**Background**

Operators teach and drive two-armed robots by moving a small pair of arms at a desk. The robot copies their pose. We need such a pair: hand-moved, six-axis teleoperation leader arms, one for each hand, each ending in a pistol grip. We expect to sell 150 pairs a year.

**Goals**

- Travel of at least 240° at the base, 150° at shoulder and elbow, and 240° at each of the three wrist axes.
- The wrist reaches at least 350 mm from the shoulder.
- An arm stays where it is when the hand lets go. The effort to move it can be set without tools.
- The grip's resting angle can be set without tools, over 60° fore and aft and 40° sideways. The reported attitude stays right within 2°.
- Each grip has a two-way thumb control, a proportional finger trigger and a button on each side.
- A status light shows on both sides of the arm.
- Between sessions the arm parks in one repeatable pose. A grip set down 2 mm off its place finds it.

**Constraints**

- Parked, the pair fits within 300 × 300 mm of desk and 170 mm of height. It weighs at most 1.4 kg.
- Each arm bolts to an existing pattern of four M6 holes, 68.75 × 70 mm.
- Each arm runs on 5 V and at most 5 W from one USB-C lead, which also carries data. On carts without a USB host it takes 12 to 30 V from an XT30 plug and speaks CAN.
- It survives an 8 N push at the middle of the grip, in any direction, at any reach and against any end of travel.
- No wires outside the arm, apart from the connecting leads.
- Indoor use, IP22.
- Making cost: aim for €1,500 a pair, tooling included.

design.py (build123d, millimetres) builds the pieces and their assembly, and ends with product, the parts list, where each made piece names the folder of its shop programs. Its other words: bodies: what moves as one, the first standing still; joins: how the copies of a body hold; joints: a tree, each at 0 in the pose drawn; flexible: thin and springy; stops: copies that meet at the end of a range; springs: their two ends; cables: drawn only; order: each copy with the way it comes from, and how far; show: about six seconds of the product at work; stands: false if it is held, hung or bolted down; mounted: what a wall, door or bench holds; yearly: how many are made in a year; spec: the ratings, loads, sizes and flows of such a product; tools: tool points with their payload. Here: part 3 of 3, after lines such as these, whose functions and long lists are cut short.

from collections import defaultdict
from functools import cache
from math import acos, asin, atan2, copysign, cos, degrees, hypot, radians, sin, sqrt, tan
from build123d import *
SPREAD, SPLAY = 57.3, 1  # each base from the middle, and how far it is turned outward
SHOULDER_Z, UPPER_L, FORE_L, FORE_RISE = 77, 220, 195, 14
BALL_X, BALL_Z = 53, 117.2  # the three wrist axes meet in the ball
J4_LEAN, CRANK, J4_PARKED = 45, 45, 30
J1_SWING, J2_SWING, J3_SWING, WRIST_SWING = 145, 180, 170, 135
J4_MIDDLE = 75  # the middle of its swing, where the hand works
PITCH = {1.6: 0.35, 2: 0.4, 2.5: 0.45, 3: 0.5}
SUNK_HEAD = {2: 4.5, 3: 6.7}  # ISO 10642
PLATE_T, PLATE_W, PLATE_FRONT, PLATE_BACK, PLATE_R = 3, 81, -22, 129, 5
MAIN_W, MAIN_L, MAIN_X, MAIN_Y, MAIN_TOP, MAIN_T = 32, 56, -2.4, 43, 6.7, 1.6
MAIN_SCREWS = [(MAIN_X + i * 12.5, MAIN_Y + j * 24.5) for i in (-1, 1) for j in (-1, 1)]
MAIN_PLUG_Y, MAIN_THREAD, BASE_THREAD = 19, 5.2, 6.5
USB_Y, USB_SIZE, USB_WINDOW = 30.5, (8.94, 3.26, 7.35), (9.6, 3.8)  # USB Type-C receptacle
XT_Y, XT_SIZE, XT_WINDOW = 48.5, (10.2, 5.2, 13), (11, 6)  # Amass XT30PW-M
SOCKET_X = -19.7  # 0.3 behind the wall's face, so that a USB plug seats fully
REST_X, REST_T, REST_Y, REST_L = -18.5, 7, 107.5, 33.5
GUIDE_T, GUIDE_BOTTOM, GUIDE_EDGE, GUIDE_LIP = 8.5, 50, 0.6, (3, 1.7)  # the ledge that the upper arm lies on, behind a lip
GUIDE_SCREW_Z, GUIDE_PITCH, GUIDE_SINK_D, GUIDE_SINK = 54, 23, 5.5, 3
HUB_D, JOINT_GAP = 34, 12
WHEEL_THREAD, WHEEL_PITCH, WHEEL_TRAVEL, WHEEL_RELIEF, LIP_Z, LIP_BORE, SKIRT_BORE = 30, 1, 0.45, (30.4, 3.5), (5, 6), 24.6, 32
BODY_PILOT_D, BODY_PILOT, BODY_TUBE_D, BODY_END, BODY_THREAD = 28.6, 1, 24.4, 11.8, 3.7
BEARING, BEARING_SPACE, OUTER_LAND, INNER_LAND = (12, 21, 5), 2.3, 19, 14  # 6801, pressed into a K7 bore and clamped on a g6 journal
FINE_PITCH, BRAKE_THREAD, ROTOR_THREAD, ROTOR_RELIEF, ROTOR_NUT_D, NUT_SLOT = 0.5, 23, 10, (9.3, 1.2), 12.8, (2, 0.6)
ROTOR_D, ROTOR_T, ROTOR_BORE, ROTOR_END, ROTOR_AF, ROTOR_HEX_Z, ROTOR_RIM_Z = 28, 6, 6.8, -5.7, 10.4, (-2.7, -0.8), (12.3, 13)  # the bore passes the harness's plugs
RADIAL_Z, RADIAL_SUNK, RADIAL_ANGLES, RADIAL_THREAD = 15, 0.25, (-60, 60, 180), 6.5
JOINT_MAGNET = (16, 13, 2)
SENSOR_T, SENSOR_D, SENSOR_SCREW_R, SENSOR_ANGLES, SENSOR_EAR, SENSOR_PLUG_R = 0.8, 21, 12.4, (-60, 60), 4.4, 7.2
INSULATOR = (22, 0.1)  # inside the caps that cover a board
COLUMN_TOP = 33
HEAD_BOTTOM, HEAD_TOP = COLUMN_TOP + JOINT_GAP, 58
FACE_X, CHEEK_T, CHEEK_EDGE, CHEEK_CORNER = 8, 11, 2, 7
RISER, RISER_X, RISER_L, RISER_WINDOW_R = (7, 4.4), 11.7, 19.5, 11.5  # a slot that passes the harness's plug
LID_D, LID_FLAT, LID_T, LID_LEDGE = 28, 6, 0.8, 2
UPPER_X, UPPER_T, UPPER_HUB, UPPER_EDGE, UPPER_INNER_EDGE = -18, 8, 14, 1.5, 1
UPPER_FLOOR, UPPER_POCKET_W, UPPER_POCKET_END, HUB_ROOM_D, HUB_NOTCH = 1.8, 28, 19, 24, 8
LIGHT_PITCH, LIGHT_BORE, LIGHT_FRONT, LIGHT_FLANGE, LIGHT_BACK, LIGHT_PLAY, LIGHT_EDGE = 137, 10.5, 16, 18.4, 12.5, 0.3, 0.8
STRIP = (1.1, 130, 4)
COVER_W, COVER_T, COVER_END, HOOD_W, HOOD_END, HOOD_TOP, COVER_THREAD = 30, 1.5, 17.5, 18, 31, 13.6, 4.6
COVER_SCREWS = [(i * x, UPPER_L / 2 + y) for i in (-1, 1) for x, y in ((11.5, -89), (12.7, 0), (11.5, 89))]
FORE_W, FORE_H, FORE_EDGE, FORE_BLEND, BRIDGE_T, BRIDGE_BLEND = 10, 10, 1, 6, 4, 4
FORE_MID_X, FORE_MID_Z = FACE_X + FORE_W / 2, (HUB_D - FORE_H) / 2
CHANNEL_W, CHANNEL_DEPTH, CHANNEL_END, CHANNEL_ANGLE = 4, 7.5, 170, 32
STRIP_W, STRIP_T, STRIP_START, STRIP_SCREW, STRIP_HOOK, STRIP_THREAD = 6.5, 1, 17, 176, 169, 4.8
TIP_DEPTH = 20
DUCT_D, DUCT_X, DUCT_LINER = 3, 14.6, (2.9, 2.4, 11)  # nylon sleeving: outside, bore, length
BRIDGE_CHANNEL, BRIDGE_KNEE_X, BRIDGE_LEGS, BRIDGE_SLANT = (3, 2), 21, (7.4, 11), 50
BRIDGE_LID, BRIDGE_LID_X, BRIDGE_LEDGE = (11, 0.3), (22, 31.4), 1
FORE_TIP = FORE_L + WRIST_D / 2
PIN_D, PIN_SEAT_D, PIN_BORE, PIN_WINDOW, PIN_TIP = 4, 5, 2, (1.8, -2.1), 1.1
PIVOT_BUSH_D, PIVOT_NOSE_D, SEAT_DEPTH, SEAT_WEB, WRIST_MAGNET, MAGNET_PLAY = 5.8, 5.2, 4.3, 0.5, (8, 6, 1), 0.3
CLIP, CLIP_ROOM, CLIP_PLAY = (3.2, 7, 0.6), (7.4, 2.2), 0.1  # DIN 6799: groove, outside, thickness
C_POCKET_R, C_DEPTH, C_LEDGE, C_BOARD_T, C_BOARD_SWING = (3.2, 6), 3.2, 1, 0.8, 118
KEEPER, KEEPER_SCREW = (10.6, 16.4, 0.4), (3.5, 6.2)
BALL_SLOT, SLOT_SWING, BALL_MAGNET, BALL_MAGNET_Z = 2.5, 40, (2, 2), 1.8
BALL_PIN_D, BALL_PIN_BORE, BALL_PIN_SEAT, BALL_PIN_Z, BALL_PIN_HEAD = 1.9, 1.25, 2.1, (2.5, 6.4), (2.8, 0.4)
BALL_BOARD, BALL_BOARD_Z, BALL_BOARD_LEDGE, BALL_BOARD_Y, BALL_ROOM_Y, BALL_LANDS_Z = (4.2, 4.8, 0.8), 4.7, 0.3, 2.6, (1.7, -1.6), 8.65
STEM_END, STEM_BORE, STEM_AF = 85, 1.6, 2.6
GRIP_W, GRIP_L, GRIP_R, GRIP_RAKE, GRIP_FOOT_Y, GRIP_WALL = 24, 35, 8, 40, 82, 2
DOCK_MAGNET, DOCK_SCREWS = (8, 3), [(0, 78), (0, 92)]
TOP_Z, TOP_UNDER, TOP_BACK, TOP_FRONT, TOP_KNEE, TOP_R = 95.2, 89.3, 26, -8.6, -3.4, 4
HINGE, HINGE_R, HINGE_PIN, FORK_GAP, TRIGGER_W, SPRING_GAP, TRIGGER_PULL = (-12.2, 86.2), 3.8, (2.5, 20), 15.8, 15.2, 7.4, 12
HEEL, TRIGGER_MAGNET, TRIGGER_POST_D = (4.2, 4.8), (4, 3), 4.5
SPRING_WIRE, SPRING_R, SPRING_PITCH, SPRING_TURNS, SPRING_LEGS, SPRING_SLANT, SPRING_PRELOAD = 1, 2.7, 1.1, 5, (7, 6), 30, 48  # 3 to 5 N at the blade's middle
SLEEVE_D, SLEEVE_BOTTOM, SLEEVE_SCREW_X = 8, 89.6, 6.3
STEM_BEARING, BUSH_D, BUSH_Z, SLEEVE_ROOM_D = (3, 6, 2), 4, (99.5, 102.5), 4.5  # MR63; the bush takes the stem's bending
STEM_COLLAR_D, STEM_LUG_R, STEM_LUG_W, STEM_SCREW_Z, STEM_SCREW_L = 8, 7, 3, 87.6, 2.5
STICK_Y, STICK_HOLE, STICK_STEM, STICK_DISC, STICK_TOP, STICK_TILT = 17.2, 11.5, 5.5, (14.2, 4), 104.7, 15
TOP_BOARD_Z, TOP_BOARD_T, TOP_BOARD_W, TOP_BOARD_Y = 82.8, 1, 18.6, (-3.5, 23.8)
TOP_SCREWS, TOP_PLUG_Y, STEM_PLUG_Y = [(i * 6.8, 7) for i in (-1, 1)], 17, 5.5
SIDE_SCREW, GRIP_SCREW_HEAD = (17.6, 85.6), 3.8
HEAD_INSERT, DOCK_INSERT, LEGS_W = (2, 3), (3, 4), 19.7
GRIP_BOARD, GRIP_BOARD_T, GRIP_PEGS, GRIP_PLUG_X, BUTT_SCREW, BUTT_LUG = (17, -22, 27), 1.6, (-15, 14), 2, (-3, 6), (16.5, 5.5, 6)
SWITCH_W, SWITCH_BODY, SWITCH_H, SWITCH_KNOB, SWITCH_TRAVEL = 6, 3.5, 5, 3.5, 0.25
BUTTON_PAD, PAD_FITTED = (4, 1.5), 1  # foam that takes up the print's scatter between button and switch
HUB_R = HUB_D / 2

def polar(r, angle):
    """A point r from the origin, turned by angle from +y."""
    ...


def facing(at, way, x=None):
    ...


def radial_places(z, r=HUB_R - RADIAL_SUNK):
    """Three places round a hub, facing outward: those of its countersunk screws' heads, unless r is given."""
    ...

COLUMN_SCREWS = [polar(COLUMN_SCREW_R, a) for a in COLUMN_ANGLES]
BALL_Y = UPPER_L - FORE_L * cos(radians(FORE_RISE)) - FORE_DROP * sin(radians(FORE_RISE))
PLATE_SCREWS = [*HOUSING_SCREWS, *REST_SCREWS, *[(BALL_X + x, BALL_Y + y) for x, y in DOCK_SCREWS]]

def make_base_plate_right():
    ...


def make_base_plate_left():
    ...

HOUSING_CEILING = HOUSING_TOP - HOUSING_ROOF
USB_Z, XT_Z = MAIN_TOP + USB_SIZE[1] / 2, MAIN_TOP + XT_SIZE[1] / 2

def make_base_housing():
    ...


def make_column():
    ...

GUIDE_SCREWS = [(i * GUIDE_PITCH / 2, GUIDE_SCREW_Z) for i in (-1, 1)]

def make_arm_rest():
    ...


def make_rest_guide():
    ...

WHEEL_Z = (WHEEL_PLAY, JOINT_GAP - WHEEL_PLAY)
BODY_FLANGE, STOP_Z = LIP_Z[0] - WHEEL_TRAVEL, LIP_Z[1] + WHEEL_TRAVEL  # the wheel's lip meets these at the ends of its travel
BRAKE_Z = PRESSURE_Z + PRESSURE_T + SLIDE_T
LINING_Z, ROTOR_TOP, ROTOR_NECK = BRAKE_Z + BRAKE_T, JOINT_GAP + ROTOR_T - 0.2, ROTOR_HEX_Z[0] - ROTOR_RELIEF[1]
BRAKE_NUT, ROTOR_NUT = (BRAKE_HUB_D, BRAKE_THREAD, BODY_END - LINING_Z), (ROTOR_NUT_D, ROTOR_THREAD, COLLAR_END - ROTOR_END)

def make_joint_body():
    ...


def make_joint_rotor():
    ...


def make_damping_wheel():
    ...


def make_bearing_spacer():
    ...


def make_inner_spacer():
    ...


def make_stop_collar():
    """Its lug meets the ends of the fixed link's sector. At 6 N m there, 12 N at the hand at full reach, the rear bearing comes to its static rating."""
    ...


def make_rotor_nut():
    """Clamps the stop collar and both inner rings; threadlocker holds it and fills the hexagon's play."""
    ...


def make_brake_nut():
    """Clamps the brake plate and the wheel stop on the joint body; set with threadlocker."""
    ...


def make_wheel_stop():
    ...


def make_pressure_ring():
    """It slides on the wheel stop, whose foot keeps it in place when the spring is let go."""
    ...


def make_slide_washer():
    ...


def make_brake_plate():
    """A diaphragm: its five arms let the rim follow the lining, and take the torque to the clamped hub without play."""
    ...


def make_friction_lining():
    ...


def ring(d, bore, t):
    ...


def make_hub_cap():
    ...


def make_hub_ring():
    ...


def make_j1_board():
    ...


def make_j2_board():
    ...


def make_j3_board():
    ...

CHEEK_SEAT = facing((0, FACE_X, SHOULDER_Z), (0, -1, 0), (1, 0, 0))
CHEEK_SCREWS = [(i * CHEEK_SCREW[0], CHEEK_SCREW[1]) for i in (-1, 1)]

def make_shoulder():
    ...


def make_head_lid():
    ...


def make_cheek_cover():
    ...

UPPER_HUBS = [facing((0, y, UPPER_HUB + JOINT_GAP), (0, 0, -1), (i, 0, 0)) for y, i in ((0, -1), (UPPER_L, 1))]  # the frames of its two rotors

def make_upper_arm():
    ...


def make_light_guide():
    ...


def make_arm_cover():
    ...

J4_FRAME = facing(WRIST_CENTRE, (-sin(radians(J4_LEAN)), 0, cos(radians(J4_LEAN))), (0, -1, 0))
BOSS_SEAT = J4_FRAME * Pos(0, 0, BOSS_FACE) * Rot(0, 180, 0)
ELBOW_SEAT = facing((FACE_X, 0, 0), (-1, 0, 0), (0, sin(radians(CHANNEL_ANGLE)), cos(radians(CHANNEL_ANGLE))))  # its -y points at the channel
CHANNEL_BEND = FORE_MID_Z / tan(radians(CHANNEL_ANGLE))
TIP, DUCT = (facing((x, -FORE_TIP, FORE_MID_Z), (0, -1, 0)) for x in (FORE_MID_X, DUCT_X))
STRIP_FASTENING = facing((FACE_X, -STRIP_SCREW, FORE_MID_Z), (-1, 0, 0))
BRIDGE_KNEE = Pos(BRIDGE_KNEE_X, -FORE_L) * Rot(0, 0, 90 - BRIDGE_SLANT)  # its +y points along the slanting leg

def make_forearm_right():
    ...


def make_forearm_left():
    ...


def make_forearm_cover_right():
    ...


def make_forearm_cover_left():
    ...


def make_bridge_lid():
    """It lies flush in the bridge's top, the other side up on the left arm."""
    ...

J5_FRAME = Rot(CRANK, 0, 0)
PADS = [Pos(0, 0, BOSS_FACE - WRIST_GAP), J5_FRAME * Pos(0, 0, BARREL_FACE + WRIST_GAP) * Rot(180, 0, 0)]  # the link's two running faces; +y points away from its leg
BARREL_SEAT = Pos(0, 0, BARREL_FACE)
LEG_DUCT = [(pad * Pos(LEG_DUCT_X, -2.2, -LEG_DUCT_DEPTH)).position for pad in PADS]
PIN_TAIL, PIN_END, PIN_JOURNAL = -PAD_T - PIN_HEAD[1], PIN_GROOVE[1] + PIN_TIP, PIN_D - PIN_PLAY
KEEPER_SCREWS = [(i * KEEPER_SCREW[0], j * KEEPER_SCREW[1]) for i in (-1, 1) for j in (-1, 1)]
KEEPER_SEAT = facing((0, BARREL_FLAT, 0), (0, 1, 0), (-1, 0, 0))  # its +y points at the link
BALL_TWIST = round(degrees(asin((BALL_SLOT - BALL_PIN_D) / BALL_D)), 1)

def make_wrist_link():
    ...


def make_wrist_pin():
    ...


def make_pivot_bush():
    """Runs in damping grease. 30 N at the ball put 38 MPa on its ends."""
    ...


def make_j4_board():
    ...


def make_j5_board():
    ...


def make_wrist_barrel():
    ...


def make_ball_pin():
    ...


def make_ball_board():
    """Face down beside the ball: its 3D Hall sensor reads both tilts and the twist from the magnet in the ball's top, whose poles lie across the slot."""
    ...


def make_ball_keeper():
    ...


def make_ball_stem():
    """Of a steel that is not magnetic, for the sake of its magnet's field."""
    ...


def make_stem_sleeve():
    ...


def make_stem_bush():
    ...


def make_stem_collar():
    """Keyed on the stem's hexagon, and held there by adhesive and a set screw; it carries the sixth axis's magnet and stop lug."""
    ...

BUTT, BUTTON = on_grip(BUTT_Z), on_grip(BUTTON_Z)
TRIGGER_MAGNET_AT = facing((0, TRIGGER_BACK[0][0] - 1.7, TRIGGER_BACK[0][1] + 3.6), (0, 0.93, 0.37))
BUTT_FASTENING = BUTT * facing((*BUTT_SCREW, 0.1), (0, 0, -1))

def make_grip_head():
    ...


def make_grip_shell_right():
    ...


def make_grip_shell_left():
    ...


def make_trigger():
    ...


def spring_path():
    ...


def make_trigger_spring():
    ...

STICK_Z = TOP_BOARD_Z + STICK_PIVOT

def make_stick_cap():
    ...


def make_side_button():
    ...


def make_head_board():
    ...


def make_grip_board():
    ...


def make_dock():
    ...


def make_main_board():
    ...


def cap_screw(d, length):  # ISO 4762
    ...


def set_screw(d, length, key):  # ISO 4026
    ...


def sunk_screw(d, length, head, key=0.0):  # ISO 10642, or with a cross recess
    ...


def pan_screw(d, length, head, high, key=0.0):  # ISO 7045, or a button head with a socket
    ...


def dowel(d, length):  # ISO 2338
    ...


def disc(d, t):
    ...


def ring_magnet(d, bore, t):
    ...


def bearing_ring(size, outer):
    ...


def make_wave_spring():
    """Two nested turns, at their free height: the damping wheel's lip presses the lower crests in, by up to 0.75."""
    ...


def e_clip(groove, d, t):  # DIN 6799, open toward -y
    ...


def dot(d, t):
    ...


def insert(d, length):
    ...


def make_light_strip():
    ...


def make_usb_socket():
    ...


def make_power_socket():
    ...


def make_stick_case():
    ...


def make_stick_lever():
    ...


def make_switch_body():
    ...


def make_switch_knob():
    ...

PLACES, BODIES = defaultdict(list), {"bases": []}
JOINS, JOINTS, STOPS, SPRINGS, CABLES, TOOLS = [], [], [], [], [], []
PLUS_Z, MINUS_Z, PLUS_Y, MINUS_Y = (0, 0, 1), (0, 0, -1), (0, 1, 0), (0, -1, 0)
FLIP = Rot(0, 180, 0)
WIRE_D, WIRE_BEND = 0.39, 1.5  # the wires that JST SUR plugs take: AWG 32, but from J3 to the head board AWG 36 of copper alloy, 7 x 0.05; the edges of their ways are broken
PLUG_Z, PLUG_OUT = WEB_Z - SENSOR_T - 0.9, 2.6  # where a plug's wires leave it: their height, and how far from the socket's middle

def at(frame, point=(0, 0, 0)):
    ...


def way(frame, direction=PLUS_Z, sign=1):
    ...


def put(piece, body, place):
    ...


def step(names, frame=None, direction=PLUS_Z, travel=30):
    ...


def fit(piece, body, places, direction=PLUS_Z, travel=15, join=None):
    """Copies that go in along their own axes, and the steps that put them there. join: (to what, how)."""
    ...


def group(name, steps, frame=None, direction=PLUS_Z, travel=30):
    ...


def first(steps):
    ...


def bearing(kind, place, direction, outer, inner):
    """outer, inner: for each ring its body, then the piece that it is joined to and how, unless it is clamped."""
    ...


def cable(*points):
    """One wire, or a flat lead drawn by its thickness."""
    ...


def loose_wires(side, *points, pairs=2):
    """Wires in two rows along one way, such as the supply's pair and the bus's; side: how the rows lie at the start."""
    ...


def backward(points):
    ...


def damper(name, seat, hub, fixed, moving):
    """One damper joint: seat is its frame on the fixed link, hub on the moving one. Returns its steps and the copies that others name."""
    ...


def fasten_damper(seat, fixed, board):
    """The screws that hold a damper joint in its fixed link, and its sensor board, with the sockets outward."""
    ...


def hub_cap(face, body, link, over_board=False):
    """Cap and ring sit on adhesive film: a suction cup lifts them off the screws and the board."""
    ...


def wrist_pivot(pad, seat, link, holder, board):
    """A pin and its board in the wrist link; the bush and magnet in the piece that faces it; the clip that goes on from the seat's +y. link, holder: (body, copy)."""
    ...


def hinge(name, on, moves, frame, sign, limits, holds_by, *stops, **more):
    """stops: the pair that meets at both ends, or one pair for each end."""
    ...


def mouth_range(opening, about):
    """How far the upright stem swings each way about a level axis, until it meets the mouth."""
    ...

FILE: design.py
def build_grip(hand, frame, on_stem, stem, ball, lifted, sign):
    """The grip on its stem: the steps that build it there."""
    grip, pull, stick = (f"{hand} {n}" for n in ("grip", "trigger blade", "stick lever"))
    head, sleeve = put("Grip head", grip, frame), put("Stem sleeve", grip, frame)
    rings = [s for k in (1, 0) for s in bearing("Stem bearing", frame * Pos(0, 0, SLEEVE_BOTTOM + k * STEM_BEARING[2]), MINUS_Z, (grip, sleeve, "glue"), (ball, stem, "glue"))]
    inserts = fit("Head insert", grip, [frame * facing((i * LEGS_W / 2, *SIDE_SCREW), (i, 0, 0)) for i in (-1, 1)], join=(head, "press"))
    steps = group(f"{hand} head", [step(head), *inserts, *group(f"{hand} sleeve", [step(sleeve), *fit("Stem bush", grip, frame, MINUS_Z, 20, (sleeve, "press")), *rings], frame),
                                   *fit("Sleeve screw", grip, [frame * Pos(i * SLEEVE_SCREW_X, 0, TOP_Z) for i in (-1, 1)])], frame, MINUS_Z)
    clocked = ((frame.inverse() * on_stem).orientation.Z + 30) % 60 - 30  # the collar goes on the hexagon with its lug nearest the palm
    on_collar = frame * Rot(0, 0, clocked)
    collar = fit("Stem collar", ball, on_collar, MINUS_Z, join=(stem, "glue"))
    lock = fit("Collar screw", ball, on_collar * facing((sign * (STEM_AF / 2 + STEM_SCREW_L), 0, STEM_SCREW_Z), (sign, 0, 0)), travel=30)
    steps += [*collar, *lock, *fit("Wrist magnet", ball, frame * Pos(0, 0, STEM_END), MINUS_Z, join=(first(collar), "glue"))]
    hinge(f"{hand} J6", ball, grip, frame * Pos(0, 0, BALL_Z), sign, [round(sign * clocked + k * WRIST_SWING, 1) for k in (-1, 1)], "hand", [first(collar), head], after=lifted)

    pivot, under = frame * Pos(0, STICK_Y, STICK_Z), TOP_BOARD_Z - TOP_BOARD_T
    board, case, lever = put("Head board", grip, frame * Pos(0, 0, under)), put("Thumbstick case", grip, pivot), put("Thumbstick lever", stick, pivot)
    JOINS.append([case, board, "solder"])
    steps += [*group(f"{hand} stick", [step(board), step([case, lever], frame)], frame, MINUS_Z),
              *fit("Head board screw", grip, [frame * Pos(x, y, under) * FLIP for x, y in TOP_SCREWS]), *fit("Stick cap", stick, pivot, join=(lever, "press"))]
    JOINTS.append({"name": f"{hand} stick", "type": "ball", "on": grip, "moves": stick, "at": at(pivot), "axis": way(pivot), "holds_by": "hand",
                   "range": [-STICK_TILT, STICK_TILT]})  # a gimbal that centres itself and does not turn about its lever

    axle = frame * facing((0, *HINGE), (1, 0, 0))
    coil = frame * facing((0, *HINGE), (-1, 0, 0), (0, *polar(1, 180 - SPRING_SLANT)))
    trigger, spring = put("Trigger", pull, frame), put("Trigger spring", grip, coil)
    magnet = fit("Trigger magnet", pull, frame * TRIGGER_MAGNET_AT * Pos(0, 0, -TRIGGER_MAGNET[1]), join=(trigger, "glue"))
    steps += [*group(f"{hand} trigger", [step(trigger), *magnet, step(spring, frame)], frame, MINUS_Y), *fit("Trigger pin", grip, axle * Pos(0, 0, -HINGE_PIN[1] / 2), (0, 0, sign), 25, join=(head, "glue"))]
    legs = spring_path()
    SPRINGS.append({"copy": spring, "from": [pull, at(coil, legs[0] @ 0)], "to": [grip, at(coil, legs[2] @ 1)]})

    shells = [put(f"Grip shell {side}", grip, frame) for side in ("right", "left")]
    hinge(f"{hand} trigger", grip, pull, axle, 1, [0, TRIGGER_PULL], "hand", [trigger, head], [trigger, shells[0]])
    faces = [frame * BUTTON * facing((0, 0, 0), (i, 0, 0), (0, i, 0)) for i in (1, -1)]
    board = put("Grip board", grip, faces[0] * Pos(0, 0, -GRIP_BOARD_T / 2))
    switches, buttons = [], []
    for face, shell, side in zip(faces, shells, ("right", "left")):
        button, seat = f"{hand} grip's {side} button", face * Pos(0, 0, GRIP_BOARD_T / 2)
        body, knob = put("Switch body", grip, seat), put("Switch knob", button, seat)
        switches.append(step([body, knob], face))
        cap = put("Side button", button, face)
        buttons.append(group(button, [step(cap), *fit("Button pad", button, seat * Pos(0, 0, SWITCH_H + PAD_FITTED - BUTTON_PAD[1]), MINUS_Z, join=(cap, "glue"))], face, MINUS_Z, 15))
        JOINS.append([body, board, "solder"])
        JOINTS.append({"name": button, "type": "slide", "on": grip, "moves": button, "at": at(seat, (0, 0, SWITCH_H)), "axis": way(face, MINUS_Z), "range": [0, SWITCH_TRAVEL], "holds_by": "hand"})
        STOPS.extend([{"joint": button, "at": 0, "between": [cap, shell]}, {"joint": button, "at": SWITCH_TRAVEL, "between": [knob, body]}])
    magnet = fit("Dock magnet", grip, frame * BUTT * Pos(0, -2, 0.1), MINUS_Z, join=(shells[0], "glue"))
    steps += [*group(f"{hand} right shell", [step(shells[0]), *buttons[0], *group(f"{hand} grip board", [step(board), *switches], faces[1])], faces[0], travel=20),
              *group(f"{hand} left shell", [step(shells[1]), *buttons[1]], faces[1], travel=20), *magnet,
              *fit("Shell screw", grip, [frame * facing((i * GRIP_W / 2, *SIDE_SCREW), (i, 0, 0)) for i in (-1, 1)]),
              *fit("Butt screw", grip, frame * BUTT_FASTENING)]
    loose_wires(way(frame, (1, 0, 0)), (grip, frame, (0, TOP_PLUG_Y, under - 2), MINUS_Z), *[(grip, faces[0], (GRIP_PLUG_X, GRIP_BOARD[2] + k * 1.5, 1.8), MINUS_Y) for k in (1, -1)], pairs=3)
    TOOLS.append({"on": shells[0], "at": at(frame * BUTTON), "payload_kg": 0})
    return steps

def build_arm(hand, sign):
    """One arm, from its base out: the steps that build it. The left one is the right one's mirror image, but for its housing."""
    base = Pos(sign * SPREAD, 0, 0) * Rot(0, 0, -sign * SPLAY)

    def handed(place):
        p = Plane(place)
        return base * facing((sign * p.origin.X, p.origin.Y, p.origin.Z), (sign * p.z_dir.X, p.z_dir.Y, p.z_dir.Z), (p.x_dir.X, sign * p.x_dir.Y, sign * p.x_dir.Z))

    ground, turret, upper, fore, crank, roll, ball = "bases", *(f"{hand} {n}" for n in ("shoulder", "upper arm", "forearm", "wrist link", "barrel", "stem"))
    j1, j2, j3 = (f"{hand} J{k}" for k in (1, 2, 3))
    elbow = Pos(0, UPPER_L, SHOULDER_Z) * Rot(-FORE_RISE, 0, 0)
    on_shoulder, on_upper, on_fore = handed(Rot(0, 0, -90)), handed(facing((UPPER_X, 0, SHOULDER_Z), (1, 0, 0), MINUS_Z)), handed(elbow)
    seats = [on_shoulder * Pos(0, 0, COLUMN_TOP), on_shoulder * CHEEK_SEAT, handed(elbow * ELBOW_SEAT)]
    hubs = [seats[0], *(on_upper * hub for hub in UPPER_HUBS)]
    on_link, boss = handed(elbow * J4_FRAME * Rot(0, 0, J4_PARKED)), handed(elbow * BOSS_SEAT)
    on_barrel, on_grip_stem = on_link * J5_FRAME, handed(Pos(BALL_X, BALL_Y, 0))
    on_stem = facing(on_barrel.position, PLUS_Z, Vector(way(on_barrel)).cross(Vector(PLUS_Z)))  # upright, with its slot toward the pin
    pads = [on_link * pad for pad in PADS]
    lifted = {j3: 90}  # the elbow swings the grip out of its dock first

    housing, column = put("Base housing", ground, base), put("Column", ground, seats[0])
    shoulder, arm, forearm = put("Shoulder", turret, on_shoulder), put("Upper arm", upper, on_upper), put(f"Forearm {hand}", fore, on_fore)
    link, barrel = put("Wrist link", crank, on_link), put("Wrist barrel", roll, on_barrel)
    dampers = [damper(*row) for row in zip((j1, j2, j3), seats, hubs, (ground, turret, fore), (turret, upper, upper))]
    hinge(j1, ground, turret, seats[0], sign, [-J1_SWING, J1_SWING], dampers[0][1], [dampers[0][2], column], after={j2: 90, j3: 90})
    hinge(j2, turret, upper, seats[1], -sign, [0, J2_SWING], dampers[1][1], [dampers[1][2], shoulder], after=lifted)
    hinge(j3, upper, fore, seats[2], sign, [0, J3_SWING], dampers[2][1], [dampers[2][2], forearm])

    main = put("Main board", ground, base * Pos(0, 0, MAIN_TOP - MAIN_T))
    sockets = [s for piece, y, z in (("USB socket", USB_Y, USB_Z), ("Power socket", XT_Y, XT_Z)) for s in fit(piece, ground, base * facing((SOCKET_X, y, z), (-1, 0, 0), PLUS_Y), MINUS_Y, join=(main, "solder"))]
    steps = [step(housing), *group(f"{hand} column", [step(column), *group(j1, dampers[0][0], seats[0]), *fasten_damper(seats[0], ground, "J1 board")], base),
             *fit("Seat screw", ground, [seats[0] * Pos(x, y, HOUSING_CEILING - COLUMN_TOP) * FLIP for x, y in COLUMN_SCREWS], travel=20),
             {"group": f"{hand} main board", "steps": [step(main), *sockets]}, {"put": [f"@{hand} main board"], "path": [[2.1 * v for v in way(base, (1, 0, 0))], [0, 0, -15]]},
             *fit("Main board screw", ground, [base * Pos(x, y, MAIN_TOP - MAIN_T) * FLIP for x, y in MAIN_SCREWS])]

    cheek = on_shoulder * Location(Plane.XZ.offset(-FACE_X - LID_T))
    steps += [*group(f"{hand} shoulder", [step(shoulder), *fit("Cheek cover", turret, cheek, travel=30), *fit("Cheek screw", turret, [cheek * Pos(x, z, LID_T) for x, z in CHEEK_SCREWS], travel=30)], base),
              *fit("Radial screw", turret, [hubs[0] * p for p in radial_places(RADIAL_Z)]),
              *fit("Head lid", turret, on_shoulder * Pos(0, 0, HEAD_TOP - LID_T), travel=45, join=(shoulder, "glue"))]  # on adhesive film, once the lead is guided into the riser

    guide = put("Light guide", upper, on_upper)
    strips = [s for i in (-1, 1) for s in fit("Light strip", upper, on_upper * Pos(i * (LIGHT_FLANGE + STRIP[0]) / 2, UPPER_L / 2, UPPER_FLOOR + 0.2 + STRIP[2] / 2), join=(guide, "glue"))]
    in_arm = [step(arm), *group(f"{hand} light", [step(guide), *strips], on_upper)]
    for name, hub, parts in zip((j2, j3), hubs[1:], dampers[1:]):
        in_arm += [*group(name, parts[0], on_upper), *fit("Radial screw", upper, [hub * p for p in radial_places(RADIAL_Z)]), *hub_cap(hub * Pos(0, 0, JOINT_GAP + UPPER_HUB), upper, arm)]
    in_arm += [*fit("Arm cover", upper, on_upper, travel=35), *fit("Cover screw", upper, [on_upper * Pos(x, y, UPPER_T + COVER_T) for x, y in COVER_SCREWS], travel=30)]
    steps += [*group(f"{hand} upper arm", in_arm, seats[1]), *fasten_damper(seats[1], turret, "J2 board"), *hub_cap(seats[1] * Pos(0, 0, -CHEEK_T) * FLIP, turret, shoulder, over_board=True)]

    j4_link, j4_boss, j4_clip = wrist_pivot(pads[0], boss, (crank, link), (fore, forearm), "J4 board")
    j5_link, j5_barrel, j5_clip = wrist_pivot(pads[1], on_barrel * BARREL_SEAT, (crank, link), (roll, barrel), "J5 board")
    cover = put(f"Forearm cover {hand}", fore, on_fore)
    lid = Pos(0, -FORE_L, HUB_R - BRIDGE_LID[1]) if sign > 0 else Pos(0, -FORE_L, HUB_R) * FLIP
    in_forearm = [step(forearm), *fit("Duct wire bush", fore, handed(elbow * DUCT * Pos(0, 0, -TIP_DEPTH - DUCT_LINER[2])), travel=35, join=(forearm, "glue")), *j4_boss,
                  *group(f"{hand} wrist link", [step(link), *j4_link, *j5_link], boss, travel=15), *j4_clip,
                  *fit("Bridge lid", fore, on_fore * lid, (0, 0, sign), join=(forearm, "glue")),  # on adhesive film, over the threaded wires
                  step(cover, seats[2]), *fit("Forearm screw", fore, handed(elbow * STRIP_FASTENING * Pos(0, 0, STRIP_T)))]
    steps += [*group(f"{hand} forearm", in_forearm, seats[2], MINUS_Z), *fasten_damper(seats[2], fore, "J3 board"), *hub_cap(seats[2] * Pos(0, 0, -FORE_W) * FLIP, fore, forearm, over_board=True)]
    hinge(f"{hand} J4", fore, crank, on_link, sign, [J4_MIDDLE - J4_PARKED + k * WRIST_SWING for k in (-1, 1)], "hand", [link, forearm], after=lifted)
    hinge(f"{hand} J5", crank, roll, on_barrel, sign, [-WRIST_SWING, WRIST_SWING], "hand", [link, barrel], after=lifted)

    centre, opening, on_keeper = on_barrel.position, Vector(way(on_barrel, PLUS_Y)), on_barrel * KEEPER_SEAT
    stem, keeper = put("Ball stem", ball, on_stem), put("Ball keeper", roll, on_keeper)
    swung = {"at": list(centre), "axis": list(Vector(PLUS_Z).cross(opening).normalized()), "angle": opening.get_angle(Vector(PLUS_Z))}
    swings = {"tilt": mouth_range(opening, Vector(PLUS_Y)), "lean": mouth_range(opening, Vector(-1, 0, 0)), "turn": [-BALL_TWIST, BALL_TWIST]}  # the mouth's cone, from where the stem is parked
    JOINTS.append({"name": f"{hand} ball", "type": "ball", "on": roll, "moves": ball, "at": at(on_stem), "axis": PLUS_Z, "range": swings, "holds_by": [keeper, stem], "after": lifted})
    in_ball = [step(stem), *fit("Ball magnet", ball, on_stem * Pos(0, 0, BALL_MAGNET_Z), join=(stem, "glue"))]
    in_barrel = [step(barrel), *j5_barrel, {"group": ball, "steps": in_ball}, {**step("@" + ball, on_keeper, travel=40), "turn": swung}, *fit("Ball pin", roll, on_barrel, travel=20, join=(barrel, "press"))]
    sensor = fit("Ball board", roll, on_barrel * facing((0, BALL_BOARD_Y + BALL_BOARD[2], BALL_BOARD_Z), MINUS_Y, (1, 0, 0)), MINUS_Z, 4, (barrel, "glue"))
    steps += [*group(f"{hand} barrel", in_barrel, pads[1], travel=15), *j5_clip, *sensor, step(keeper, on_keeper, travel=3),
              *fit("Keeper screw", roll, [on_keeper * Pos(x, y, KEEPER[2]) for x, y in KEEPER_SCREWS], travel=4), *build_grip(hand, on_grip_stem, on_stem, stem, ball, lifted, sign)]

    dock = put("Dock", ground, on_grip_stem)
    in_dock = [step(dock), *fit("Dock magnet", ground, on_grip_stem * BUTT * Pos(0, -2, -DOCK_MAGNET[1]), join=(dock, "glue")),
               *fit("Dock insert", ground, [on_grip_stem * Pos(x, y, PLATE_T) * FLIP for x, y in DOCK_SCREWS], join=(dock, "press"))]
    rest = handed(facing((REST_X + REST_T / 2, REST_Y, 0), (1, 0, 0), PLUS_Y))
    in_rest = [step(put("Arm rest", ground, rest)), *fit("Rest guide", ground, rest), *fit("Guide screw", ground, [rest * Pos(x, y, GUIDE_T - GUIDE_SINK) for x, y in GUIDE_SCREWS])]
    steps += [*group(f"{hand} dock", in_dock, on_grip_stem * BUTT, MINUS_Z), *group(f"{hand} rest", in_rest, base, MINUS_Z), *fit(f"Base plate {hand}", ground, base, MINUS_Z),
              *fit("Plate screw", ground, [handed(Pos(x, y, 0.1) * FLIP) for x, y in PLATE_SCREWS])]

    # the harness: from board to board, on the axis of every joint
    b, rim, rotor_end = WIRE_BEND, SENSOR_PLUG_R + PLUG_OUT, ROTOR_TOP - 1
    from_socket = lambda body, seat, i, x: [(body, seat, (i * (SENSOR_PLUG_R - PLUG_OUT), 0, PLUG_Z), (-i, 0, 0)), (body, seat, (i * (x + 2), 0, PLUG_Z), (-i, 0, 0)), (body, seat, (i * x, 0, PLUG_Z + 2), PLUS_Z)]
    cable((ground, base, (0, MAIN_PLUG_Y - 2, MAIN_TOP + 1), MINUS_Y), (ground, base, (0, 9, MAIN_TOP + 1), MINUS_Y), (ground, seats[0], (0, -5.5, -18.5), (0, -0.7, 0.7)),
          (ground, seats[0], (0, -rim - 2, PLUG_Z - 2), PLUS_Z), (ground, seats[0], (0, -rim, PLUG_Z), PLUS_Y))
    cable(*from_socket(ground, seats[0], -1, 0), (turret, hubs[0], (0, 0, rotor_end), PLUS_Z), (turret, hubs[0], (0, 4, rotor_end + 4), PLUS_Y), (turret, hubs[0], (0, RISER_X - 3, rotor_end + 4), PLUS_Y),
          (turret, hubs[0], (0, RISER_X, rotor_end + 7), PLUS_Z), (turret, seats[1], (0, -rim - 2 - b, FACE_X - RISER_X), PLUS_Y), (turret, seats[1], (0, -rim - 2, FACE_X - RISER_X - b), MINUS_Z),
          (turret, seats[1], (0, -rim, PLUG_Z), PLUS_Y))
    lane, low = LIGHT_FLANGE / 2 + 0.7, UPPER_T - 3
    run = [(0, 0, UPPER_T + 1), (0, 4, low), (0, 20, low), (lane, 40, UPPER_T - 1)]
    cable(*from_socket(turret, seats[1], -1, 0), *[(upper, on_upper, p, PLUS_Y if p[1] else MINUS_Z) for p in run],
          *[(upper, on_upper, (x, UPPER_L - y, z), PLUS_Y if y else PLUS_Z) for x, y, z in run[::-1]], *backward(from_socket(fore, seats[2], -1, 0)))
    strip_x, strip_z, strip_y = (LIGHT_FLANGE + STRIP[0]) / 2, UPPER_FLOOR + 1.2, (UPPER_L - STRIP[1]) / 2
    cable(*from_socket(turret, seats[1], 1, 1.3), (upper, on_upper, (-1.3, 0, UPPER_T + 1), MINUS_Z), (upper, on_upper, (-1.3, 4, low), PLUS_Y), (upper, on_upper, (-1.3, 20, low), PLUS_Y),
          (upper, on_upper, (-strip_x, 39, strip_z), PLUS_Y), (upper, on_upper, (-strip_x, strip_y, strip_z), PLUS_Y))
    turn_y = (UPPER_L + LIGHT_PITCH) / 2
    cable(*[(upper, on_upper, p, heading) for p, heading in (((-strip_x, UPPER_L - strip_y, strip_z), PLUS_Y), ((-strip_x, turn_y, strip_z), PLUS_Y), ((0, turn_y + strip_x + 0.3, strip_z), (1, 0, 0)),
                                                             ((strip_x, turn_y, strip_z), MINUS_Y), ((strip_x, UPPER_L - strip_y, strip_z), MINUS_Y))])

    # Nothing grips the wrist's four wires from the J4 pin back to the forearm's channel, along the J5 pin, or from the ball to the head board: they twist over 55, 11 and 40 mm.
    top, back = HUB_R - (BRIDGE_CHANNEL[1] + BRIDGE_LID[1]) / 2, Vector(way(BRIDGE_KNEE, MINUS_Y))
    in_bar = [((13, -CHANNEL_BEND - 3, FORE_MID_Z), MINUS_Y), ((DUCT_X, 4 - CHANNEL_END, FORE_MID_Z), MINUS_Y), ((DUCT_X, TIP_DEPTH - FORE_TIP - 0.5, FORE_MID_Z), MINUS_Y),
              (at(BRIDGE_KNEE, (0, BRIDGE_LEGS[1] + 0.3, FORE_MID_Z + 2)), back / 2 + (0, -0.3, 1)), (at(BRIDGE_KNEE, (0, BRIDGE_LEGS[1] - 3, top)), back), (at(BRIDGE_KNEE, (0, 2, top)), back),
              ((BRIDGE_KNEE_X + 2, -FORE_L, top), (1, 0, 0)), ((29, -FORE_L, top), (1, 0, 0))]
    to_board = lambda pad: [(crank, pad, (0, 0, PIN_END - 1), MINUS_Z), (crank, pad, (0, 0, PIN_WINDOW[1] + b), MINUS_Z), (crank, pad, (-b, 0, PIN_WINDOW[1]), (-1, 0, 0)),
                            (crank, pad, (-4.4, 0, -C_LEDGE - 0.6), (-1, 0, 0.35))]
    loose_wires(way(seats[2], (1, 0, 0)), (fore, seats[2], (0, -rim, PLUG_Z), MINUS_Y), (fore, seats[2], (0, -HUB_R + 3, 0.8 - CHANNEL_DEPTH), (0, -1, 0.3)),
               *[(fore, on_fore, (sign * x, y, z), (sign * u, v, w)) for (x, y, z), (u, v, w) in in_bar], *to_board(pads[0]))
    loose_wires(way(on_link, (1, 0, 0)), *[(crank, on_link, p, LEG_DUCT[1] - LEG_DUCT[0]) for p in LEG_DUCT])
    grip, under = f"{hand} grip", TOP_BOARD_Z - TOP_BOARD_T - 0.9
    lands = (roll, on_barrel, (0, BALL_BOARD_Y - 0.4, BALL_LANDS_Z - 0.5), (0, 1, 0.3))
    loose_wires(way(on_grip_stem, (1, 0, 0)), (grip, on_grip_stem, (0, STEM_PLUG_Y - PLUG_OUT, under), MINUS_Y), (grip, on_grip_stem, (0, b, under), MINUS_Y), (grip, on_grip_stem, (0, 0, under + b), PLUS_Z),
                (ball, on_stem, (0, 0, -b), PLUS_Z), (roll, on_barrel, (0, 0, BALL_PIN_Z[0] - 0.5), PLUS_Z), (roll, on_barrel, (0, 0, BALL_PIN_Z[1]), PLUS_Z), lands)
    loose_wires(way(on_barrel, (1, 0, 0)), (roll, on_barrel, lands[2], (0, -1, -0.3)), *to_board(pads[1]))
    return group(f"{hand} arm", steps, base, (sign, 0, 0), 200) if sign < 0 else steps


ORDER = [*build_arm("right", 1), *build_arm("left", -1)]


def copies(piece, shape):
    return [place * shape for place in PLACES[piece]]


if __name__ == "__main__":
    assembly = Compound(children=[
        *copies("Base plate right", make_base_plate_right()),  # Base plate right
        *copies("Base plate left", make_base_plate_left()),  # Base plate left
        *copies("Base housing", make_base_housing()),  # Base housing
        *copies("Column", make_column()),  # Column
        *copies("Arm rest", make_arm_rest()),  # Arm rest
        *copies("Rest guide", make_rest_guide()),  # Rest guide
        *copies("Dock", make_dock()),  # Dock
        *copies("Main board", make_main_board()),  # Main board
        *copies("Joint body", make_joint_body()),  # Joint body
        *copies("Joint rotor", make_joint_rotor()),  # Joint rotor
        *copies("Damping wheel", make_damping_wheel()),  # Damping wheel
        *copies("Bearing spacer", make_bearing_spacer()),  # Bearing spacer
        *copies("Inner spacer", make_inner_spacer()),  # Inner spacer
        *copies("Stop collar", make_stop_collar()),  # Stop collar
        *copies("Rotor nut", make_rotor_nut()),  # Rotor nut
        *copies("Wheel stop", make_wheel_stop()),  # Wheel stop
        *copies("Pressure ring", make_pressure_ring()),  # Pressure ring
        *copies("Slide washer", make_slide_washer()),  # Slide washer
        *copies("Brake plate", make_brake_plate()),  # Brake plate
        *copies("Brake nut", make_brake_nut()),  # Brake nut
        *copies("Friction lining", make_friction_lining()),  # Friction lining
        *copies("J1 board", make_j1_board()),  # J1 board
        *copies("J2 board", make_j2_board()),  # J2 board
        *copies("J3 board", make_j3_board()),  # J3 board
        *copies("Hub cap", make_hub_cap()),  # Hub cap
        *copies("Hub ring", make_hub_ring()),  # Hub ring
        *copies("Shoulder", make_shoulder()),  # Shoulder
        *copies("Head lid", make_head_lid()),  # Head lid
        *copies("Cheek cover", make_cheek_cover()),  # Cheek cover
        *copies("Upper arm", make_upper_arm()),  # Upper arm
        *copies("Light guide", make_light_guide()),  # Light guide
        *copies("Arm cover", make_arm_cover()),  # Arm cover
        *copies("Forearm right", make_forearm_right()),  # Forearm right
        *copies("Forearm left", make_forearm_left()),  # Forearm left
        *copies("Forearm cover right", make_forearm_cover_right()),  # Forearm cover right
        *copies("Forearm cover left", make_forearm_cover_left()),  # Forearm cover left
        *copies("Bridge lid", make_bridge_lid()),  # Bridge lid
        *copies("Wrist link", make_wrist_link()),  # Wrist link
        *copies("Wrist pin", make_wrist_pin()),  # Wrist pin
        *copies("Pivot bush", make_pivot_bush()),  # Pivot bush
        *copies("J4 board", make_j4_board()),  # J4 board
        *copies("J5 board", make_j5_board()),  # J5 board
        *copies("Wrist barrel", make_wrist_barrel()),  # Wrist barrel
        *copies("Ball pin", make_ball_pin()),  # Ball pin
        *copies("Ball board", make_ball_board()),  # Ball board
        *copies("Ball keeper", make_ball_keeper()),  # Ball keeper
        *copies("Ball stem", make_ball_stem()),  # Ball stem
        *copies("Stem sleeve", make_stem_sleeve()),  # Stem sleeve
        *copies("Stem bush", make_stem_bush()),  # Stem bush
        *copies("Stem collar", make_stem_collar()),  # Stem collar
        *copies("Grip head", make_grip_head()),  # Grip head
        *copies("Grip shell right", make_grip_shell_right()),  # Grip shell right
        *copies("Grip shell left", make_grip_shell_left()),  # Grip shell left
        *copies("Trigger", make_trigger()),  # Trigger
        *copies("Trigger spring", make_trigger_spring()),  # Trigger spring
        *copies("Stick cap", make_stick_cap()),  # Stick cap
        *copies("Side button", make_side_button()),  # Side button
        *copies("Head board", make_head_board()),  # Head board
        *copies("Grip board", make_grip_board()),  # Grip board
        *copies("Joint bearing outer ring", bearing_ring(BEARING, True)),  # Joint bearing outer ring
        *copies("Joint bearing inner ring", bearing_ring(BEARING, False)),  # Joint bearing inner ring
        *copies("Stem bearing outer ring", bearing_ring(STEM_BEARING, True)),  # Stem bearing outer ring
        *copies("Stem bearing inner ring", bearing_ring(STEM_BEARING, False)),  # Stem bearing inner ring
        *copies("Wave spring", make_wave_spring()),  # Wave spring
        *copies("Pivot clip", e_clip(*CLIP)),  # Pivot clip
        *copies("Trigger pin", dowel(*HINGE_PIN)),  # Trigger pin
        *copies("Joint magnet", ring_magnet(*JOINT_MAGNET)),  # Joint magnet
        *copies("Wrist magnet", ring_magnet(*WRIST_MAGNET)),  # Wrist magnet
        *copies("Ball magnet", disc(*BALL_MAGNET)),  # Ball magnet
        *copies("Trigger magnet", disc(*TRIGGER_MAGNET)),  # Trigger magnet
        *copies("Dock magnet", disc(*DOCK_MAGNET)),  # Dock magnet
        *copies("Dock insert", insert(*DOCK_INSERT)),  # Dock insert
        *copies("Head insert", insert(*HEAD_INSERT)),  # Head insert
        *copies("Duct wire bush", ring(*DUCT_LINER)),  # Duct wire bush
        *copies("Button pad", dot(*BUTTON_PAD)),  # Button pad
        *copies("Insulating dot", dot(*INSULATOR)),  # Insulating dot
        *copies("Light strip", make_light_strip()),  # Light strip
        *copies("USB socket", make_usb_socket()),  # USB socket
        *copies("Power socket", make_power_socket()),  # Power socket
        *copies("Thumbstick case", make_stick_case()),  # Thumbstick case
        *copies("Thumbstick lever", make_stick_lever()),  # Thumbstick lever
        *copies("Switch body", make_switch_body()),  # Switch body
        *copies("Switch knob", make_switch_knob()),  # Switch knob
        *copies("Plate screw", sunk_screw(3, 8, SUNK_HEAD[3], 2)),  # Plate screw
        *copies("Radial screw", sunk_screw(2, 8, SUNK_HEAD[2], 1.3)),  # Radial screw
        *copies("Seat screw", cap_screw(2.5, 8)),  # Seat screw
        *copies("Body screw", cap_screw(2, 8)),  # Body screw
        *copies("Guide screw", cap_screw(2.5, 10)),  # Guide screw
        *copies("Forearm screw", cap_screw(2.5, 5)),  # Forearm screw
        *copies("Collar screw", set_screw(2, STEM_SCREW_L, 0.9)),  # Collar screw
        *copies("Sensor screw", pan_screw(1.6, 4, 3.2, 1.3)),  # Sensor screw
        *copies("Keeper screw", pan_screw(1.6, 3, 3.2, 1.3)),  # Keeper screw
        *copies("Main board screw", pan_screw(2, 6, 4, 1.6)),  # Main board screw
        *copies("Cover screw", pan_screw(2, 5, 3.8, 1.2, 1.3)),  # Cover screw
        *copies("Cheek screw", pan_screw(2, 4, 3.8, 1.2, 1.3)),  # Cheek screw
        *copies("Sleeve screw", sunk_screw(2, 5, GRIP_SCREW_HEAD)),  # Sleeve screw
        *copies("Shell screw", sunk_screw(2, 5, GRIP_SCREW_HEAD)),  # Shell screw
        *copies("Head board screw", pan_screw(2, 6, 3.5, 1.4)),  # Head board screw
        *copies("Butt screw", sunk_screw(2, 8, GRIP_SCREW_HEAD)),  # Butt screw
    ])


def made(piece, material, finish, **more):
    return {piece: {"folder": piece.lower().replace(" ", "_"), "material": material, "finish": finish, **more}}


def thread(male, d, pitch, z0, z1):
    return [{"male": male, "d": d, "pitch": pitch, "from": [0, 0, z0], "to": [0, 0, z1]}]


def small_screw(name, length, pitch, start=0.0, finish="stainless steel"):
    return {"bought": name, "material": "stainless steel 304", "finish": finish, "grams": round(0.06 + 0.02 * length, 2), "threads": thread(True, 2, pitch, -start, -length)}


product = {
    "name": "Teleoperation leader arms, left and right",
    "yearly": 150,
    "pieces": {
        **made("Base plate right", "aluminium 6061-T6", "aluminium"),
        **made("Base plate left", "aluminium 6061-T6", "aluminium"),
        **made("Base housing", "aluminium 6061-T6", "aluminium"),
        **made("Column", "aluminium 6061-T6", "aluminium"),
        **made("Arm rest", "aluminium 6061-T6", "aluminium"),
        **made("Rest guide", "aluminium 6061-T6", "aluminium"),
        **made("Dock", "PA12", "black plastic"),
        **made("Main board", "FR4", "green plastic"),
        **made("Joint body", "aluminium 6061-T6", "aluminium", threads=thread(True, WHEEL_THREAD, WHEEL_PITCH, 0, BODY_FLANGE) + thread(True, BRAKE_THREAD, FINE_PITCH, BRAKE_Z, BODY_END)),
        **made("Joint rotor", "aluminium 7075-T6", "aluminium", threads=thread(True, ROTOR_THREAD, FINE_PITCH, ROTOR_END, ROTOR_NECK)),
        **made("Damping wheel", "aluminium 6061-T6", "black anodised", threads=thread(False, WHEEL_THREAD, WHEEL_PITCH, WHEEL_Z[0], WHEEL_RELIEF[1])),
        **made("Bearing spacer", "aluminium 6061-T6", "aluminium"),
        **made("Inner spacer", "aluminium 6061-T6", "aluminium"),
        **made("Stop collar", "aluminium 7075-T6", "aluminium"),
        **made("Rotor nut", "stainless steel 303", "stainless steel", threads=thread(False, ROTOR_THREAD, FINE_PITCH, 0, ROTOR_NUT[2])),
        **made("Wheel stop", "aluminium 6061-T6", "aluminium"),
        **made("Pressure ring", "stainless steel 304", "stainless steel"),
        **made("Slide washer", "PTFE", "white plastic"),
        **made("Brake plate", "stainless spring steel 301", "stainless steel", flexible=True),
        **made("Brake nut", "stainless steel 303", "stainless steel", threads=thread(False, BRAKE_THREAD, FINE_PITCH, 0, BRAKE_NUT[2])),
        **made("Friction lining", "phenolic laminate", "brown plastic"),
        **made("J1 board", "FR4", "green plastic"),
        **made("J2 board", "FR4", "green plastic"),
        **made("J3 board", "FR4", "green plastic"),
        **made("Hub cap", "aluminium 6061-T6", "aluminium"),
        **made("Hub ring", "PC", "black plastic"),
        **made("Shoulder", "aluminium 6061-T6", "aluminium"),
        **made("Head lid", "aluminium 5052-H32", "aluminium"),
        **made("Cheek cover", "aluminium 5052-H32", "#1c1c1e paint"),
        **made("Upper arm", "aluminium 6061-T6", "aluminium"),
        **made("Light guide", "resin", "#7df3ff plastic"),
        **made("Arm cover", "PA12", "black plastic"),
        **made("Forearm right", "aluminium 6061-T6", "aluminium"),
        **made("Forearm left", "aluminium 6061-T6", "aluminium"),
        **made("Forearm cover right", "PA12", "black plastic"),
        **made("Forearm cover left", "PA12", "black plastic"),
        **made("Bridge lid", "aluminium 5052-H32", "aluminium"),
        **made("Wrist link", "aluminium 6061-T6", "aluminium"),
        **made("Wrist pin", "alloy steel 42CrMo4", "nickel"),
        **made("Pivot bush", "phosphor bronze", "bronze"),
        **made("J4 board", "FR4", "green plastic"),
        **made("J5 board", "FR4", "green plastic"),
        **made("Wrist barrel", "aluminium 6061-T6", "aluminium"),
        **made("Ball pin", "stainless steel 303", "stainless steel"),
        **made("Ball board", "FR4", "green plastic"),
        **made("Ball keeper", "stainless spring steel 301", "stainless steel", flexible=True),
        **made("Ball stem", "stainless steel 303", "nickel"),
        **made("Stem sleeve", "stainless steel 303", "stainless steel"),
        **made("Stem bush", "phosphor bronze", "bronze"),
        **made("Stem collar", "aluminium 7075-T6", "aluminium"),
        **made("Grip head", "PA12", "black plastic"),
        **made("Grip shell right", "PA12", "#b9b9bb plastic"),
        **made("Grip shell left", "PA12", "#b9b9bb plastic"),
        **made("Trigger", "PA12", "black plastic"),
        **made("Trigger spring", "stainless spring steel 301", "stainless steel", flexible=True),
        **made("Stick cap", "PA12", "black plastic"),
        **made("Side button", "PA12", "black plastic"),
        **made("Head board", "FR4", "green plastic"),
        **made("Grip board", "FR4", "green plastic"),
        "Joint bearing outer ring": {"bought": "ball bearing 6801 ZZ, 12 x 21 x 5", "material": "bearing steel 100Cr6", "finish": "bright steel", "grams": 4.3},
        "Joint bearing inner ring": {"bought": "ball bearing 6801 ZZ, 12 x 21 x 5", "material": "bearing steel 100Cr6", "finish": "bright steel", "grams": 1.9},
        "Stem bearing outer ring": {"bought": "ball bearing MR63, 3 x 6 x 2, with damping grease", "material": "stainless steel 420", "finish": "bright steel", "grams": 0.14},

        "Stem bearing inner ring": {"bought": "ball bearing MR63, 3 x 6 x 2, with damping grease", "material": "stainless steel 420", "finish": "bright steel", "grams": 0.06},
        "Wave spring": {"bought": "nested wave spring washer 31.6 x 26.4 x 0.5, two turns, four waves, free height 2.2, 430 N/mm", "material": "spring steel", "finish": "blackened steel", "grams": 1.9, "flexible": True},
        "Pivot clip": {"bought": "DIN6799 3.2"},
        "Trigger pin": {"bought": "ISO2338 2.5x20"},
        "Joint magnet": {"bought": "ring magnet 16 x 13 x 2, magnetised across, neodymium", "finish": "nickel", "grams": 1},
        "Wrist magnet": {"bought": "ring magnet 8 x 6 x 1, magnetised across, neodymium", "finish": "nickel", "grams": 0.16},
        "Ball magnet": {"bought": "disc magnet 2 x 2, magnetised across, neodymium", "finish": "nickel", "grams": 0.05},
        "Trigger magnet": {"bought": "MAGNET 4x3"},
        "Dock magnet": {"bought": "MAGNET 8x3"},
        "Dock insert": {"bought": "INSERT M3x4"},
        "Head insert": {"bought": "INSERT M2x3"},
        "Duct wire bush": {"bought": "thin-wall nylon sleeving 2.9 x 2.4, black, cut to 11", "material": "PA12", "finish": "black plastic", "grams": 0.02},
        "Button pad": {"bought": "self-adhesive soft foam dot 4 x 1.5", "material": "foam", "finish": "black rubber", "grams": 0.01},
        "Insulating dot": {"bought": "self-adhesive polyester insulating dot 22 x 0.1", "material": "PET", "finish": "yellow plastic", "grams": 0.05},
        "Light strip": {"bought": "addressable RGB LED strip 5 V 0.6 W, 4 x 130, self-adhesive, with WS2812C-2020 LEDs", "finish": "white plastic", "grams": 1},  # these take the controller's 3.3 V data
        "USB socket": {"bought": "USB Type-C receptacle, 16 pins, GCT USB4105", "material": "stainless steel 304", "finish": "dark grey paint", "grams": 0.9},
        "Power socket": {"bought": "XT30PW-M power connector, 15 A", "material": "PA6", "finish": "#e0a010 plastic", "grams": 1.4},
        "Thumbstick case": {"bought": "two-axis thumbstick 13 x 13 x 7, 10 kohm, self-centring", "material": "PA6", "finish": "black plastic", "grams": 2.2},
        "Thumbstick lever": {"bought": "two-axis thumbstick 13 x 13 x 7, 10 kohm, self-centring", "material": "acetal (POM)", "finish": "black plastic", "grams": 0.2},
        "Switch body": {"bought": "SMD tact switch TS-1102, 5 mm high, 5 N to click, 12 V 50 mA", "material": "PA6", "finish": "black plastic", "grams": 0.25},
        "Switch knob": {"bought": "SMD tact switch TS-1102, 5 mm high, 5 N to click, 12 V 50 mA", "material": "acetal (POM)", "finish": "grey plastic", "grams": 0.03},
        # Every screw that goes into metal is set with a low-strength threadlocker.
        "Plate screw": {"bought": "ISO10642 M3x8", "finish": "stainless steel"},
        "Radial screw": {"bought": "ISO10642 M2x8", "finish": "stainless steel"},
        "Seat screw": {"bought": "ISO4762 M2.5x8", "finish": "stainless steel"},
        "Body screw": {"bought": "ISO4762 M2x8", "finish": "stainless steel"},
        "Guide screw": {"bought": "ISO4762 M2.5x10", "finish": "stainless steel"},
        "Forearm screw": {"bought": "ISO4762 M2.5x5", "finish": "stainless steel"},
        "Collar screw": {"bought": "ISO4026 M2x2.5", "finish": "stainless steel"},
        "Sensor screw": {"bought": "ISO7045 M1.6x4", "finish": "stainless steel"},
        "Keeper screw": {"bought": "ISO7045 M1.6x3", "finish": "stainless steel"},
        "Main board screw": {"bought": "ISO7045 M2x6", "finish": "stainless steel"},
        "Cover screw": small_screw("button head socket screw M2 x 5", 5, PITCH[2]),
        "Cheek screw": small_screw("button head socket screw M2 x 4, black", 4, PITCH[2], finish="blackened steel"),
        "Sleeve screw": small_screw("countersunk thread-forming screw for plastics 2 x 5", 5, -0.8, 0.9),
        "Shell screw": small_screw("countersunk cross-recess screw ISO 7046 M2 x 5", 5, PITCH[2], 0.9),
        "Head board screw": small_screw("pan head thread-forming screw for plastics 2 x 6", 6, -0.8),
        "Butt screw": small_screw("countersunk thread-forming screw for plastics 2 x 8", 8, -0.8, 0.9),
    },
    "bodies": BODIES, "joins": JOINS, "joints": JOINTS, "stops": STOPS, "springs": SPRINGS, "tools": TOOLS,
    # No axis is driven, so there is no stop circuit. Rails of each arm:
    #   5 V, 1 A: from the USB socket, or from the XT30 (12 to 30 V) through the main board's step-down converter; diodes join the two. It feeds the light strips (0.25 A).
    #   3.3 V, 0.1 A: from the main board's regulator. It feeds the six angle sensors, the ball's sensor, the stick, the trigger's sensor, the grip's motion sensor and its controller.
    # CAN leaves on the USB-C socket's two sideband pins and its ground, either way up, so that an arm on the XT30 needs no USB host.
    # Six wires (5 V, 3.3 V, ground, SCL, SDA, light data) run from the main board to the boards of J1, J2 and J3; three go from J2's board to the light strips. Their plugs pass the rotors' bores.
    # Four (3.3 V, ground, SCL, SDA) go on to the boards of J4, J5 and the ball and to the head board (J6, stick). They are soldered to the wrist's three boards,
    # where a bead of neutral-cure silicone grips their insulation, and the plugs at both ends are pressed on after threading. Six wires join the head board to the grip board (buttons, trigger, motion sensor).
    # The ball's sensor sees 1.6 to 12 mT, and the three parts of that field give the ball's three angles: the grip's attitude is measured whether the ball slips or not.
    # Bus addresses of J1 to J6: 0x35, 0x22, 0x78, 0x34, 0x36, 0x44; of the ball: 0x37. Calibration takes out what each sensor sees of its neighbours' magnets.
    "cables": CABLES,
    "order": ORDER,
    "show": [
        {"move": {"right J3": 50, "left J3": 50}, "seconds": 0.8},
        {"move": {"right J2": 100, "left J2": 80, "right J3": 60, "left J3": 45, "right J1": 15, "left J1": 25, "right J4": -20, "left J5": 20}, "seconds": 1.3},
        {"move": {"right J2": 125, "left J2": 115, "right J3": 95, "left J3": 80, "right J1": -10, "left J1": 5, "right J5": 25, "left J4": -25, "right ball.lean": 20, "left ball.tilt": 15, "right J6": 40, "left J6": -35}, "seconds": 1.2},
        {"move": {"right trigger": TRIGGER_PULL, "left trigger": TRIGGER_PULL}, "seconds": 0.4},
        {"move": {f"{hand} {joint}": 50 * (joint == "J3") for hand in ("right", "left") for joint in ("J1", "J2", "J3", "J4", "J5", "ball.tilt", "ball.lean", "J6", "trigger")}, "seconds": 1.6},
        {"move": {"right J3": 0, "left J3": 0}, "seconds": 0.8},
    ],
    "stands": False, "mounted": ["Base plate right-1", "Base plate left-1"],
    "spec": {"grams": 1200, "volts": 5, "watts": 5, "ip": 22},  # the mass is that of both arms; each has its own supply, of 5 W at most
}
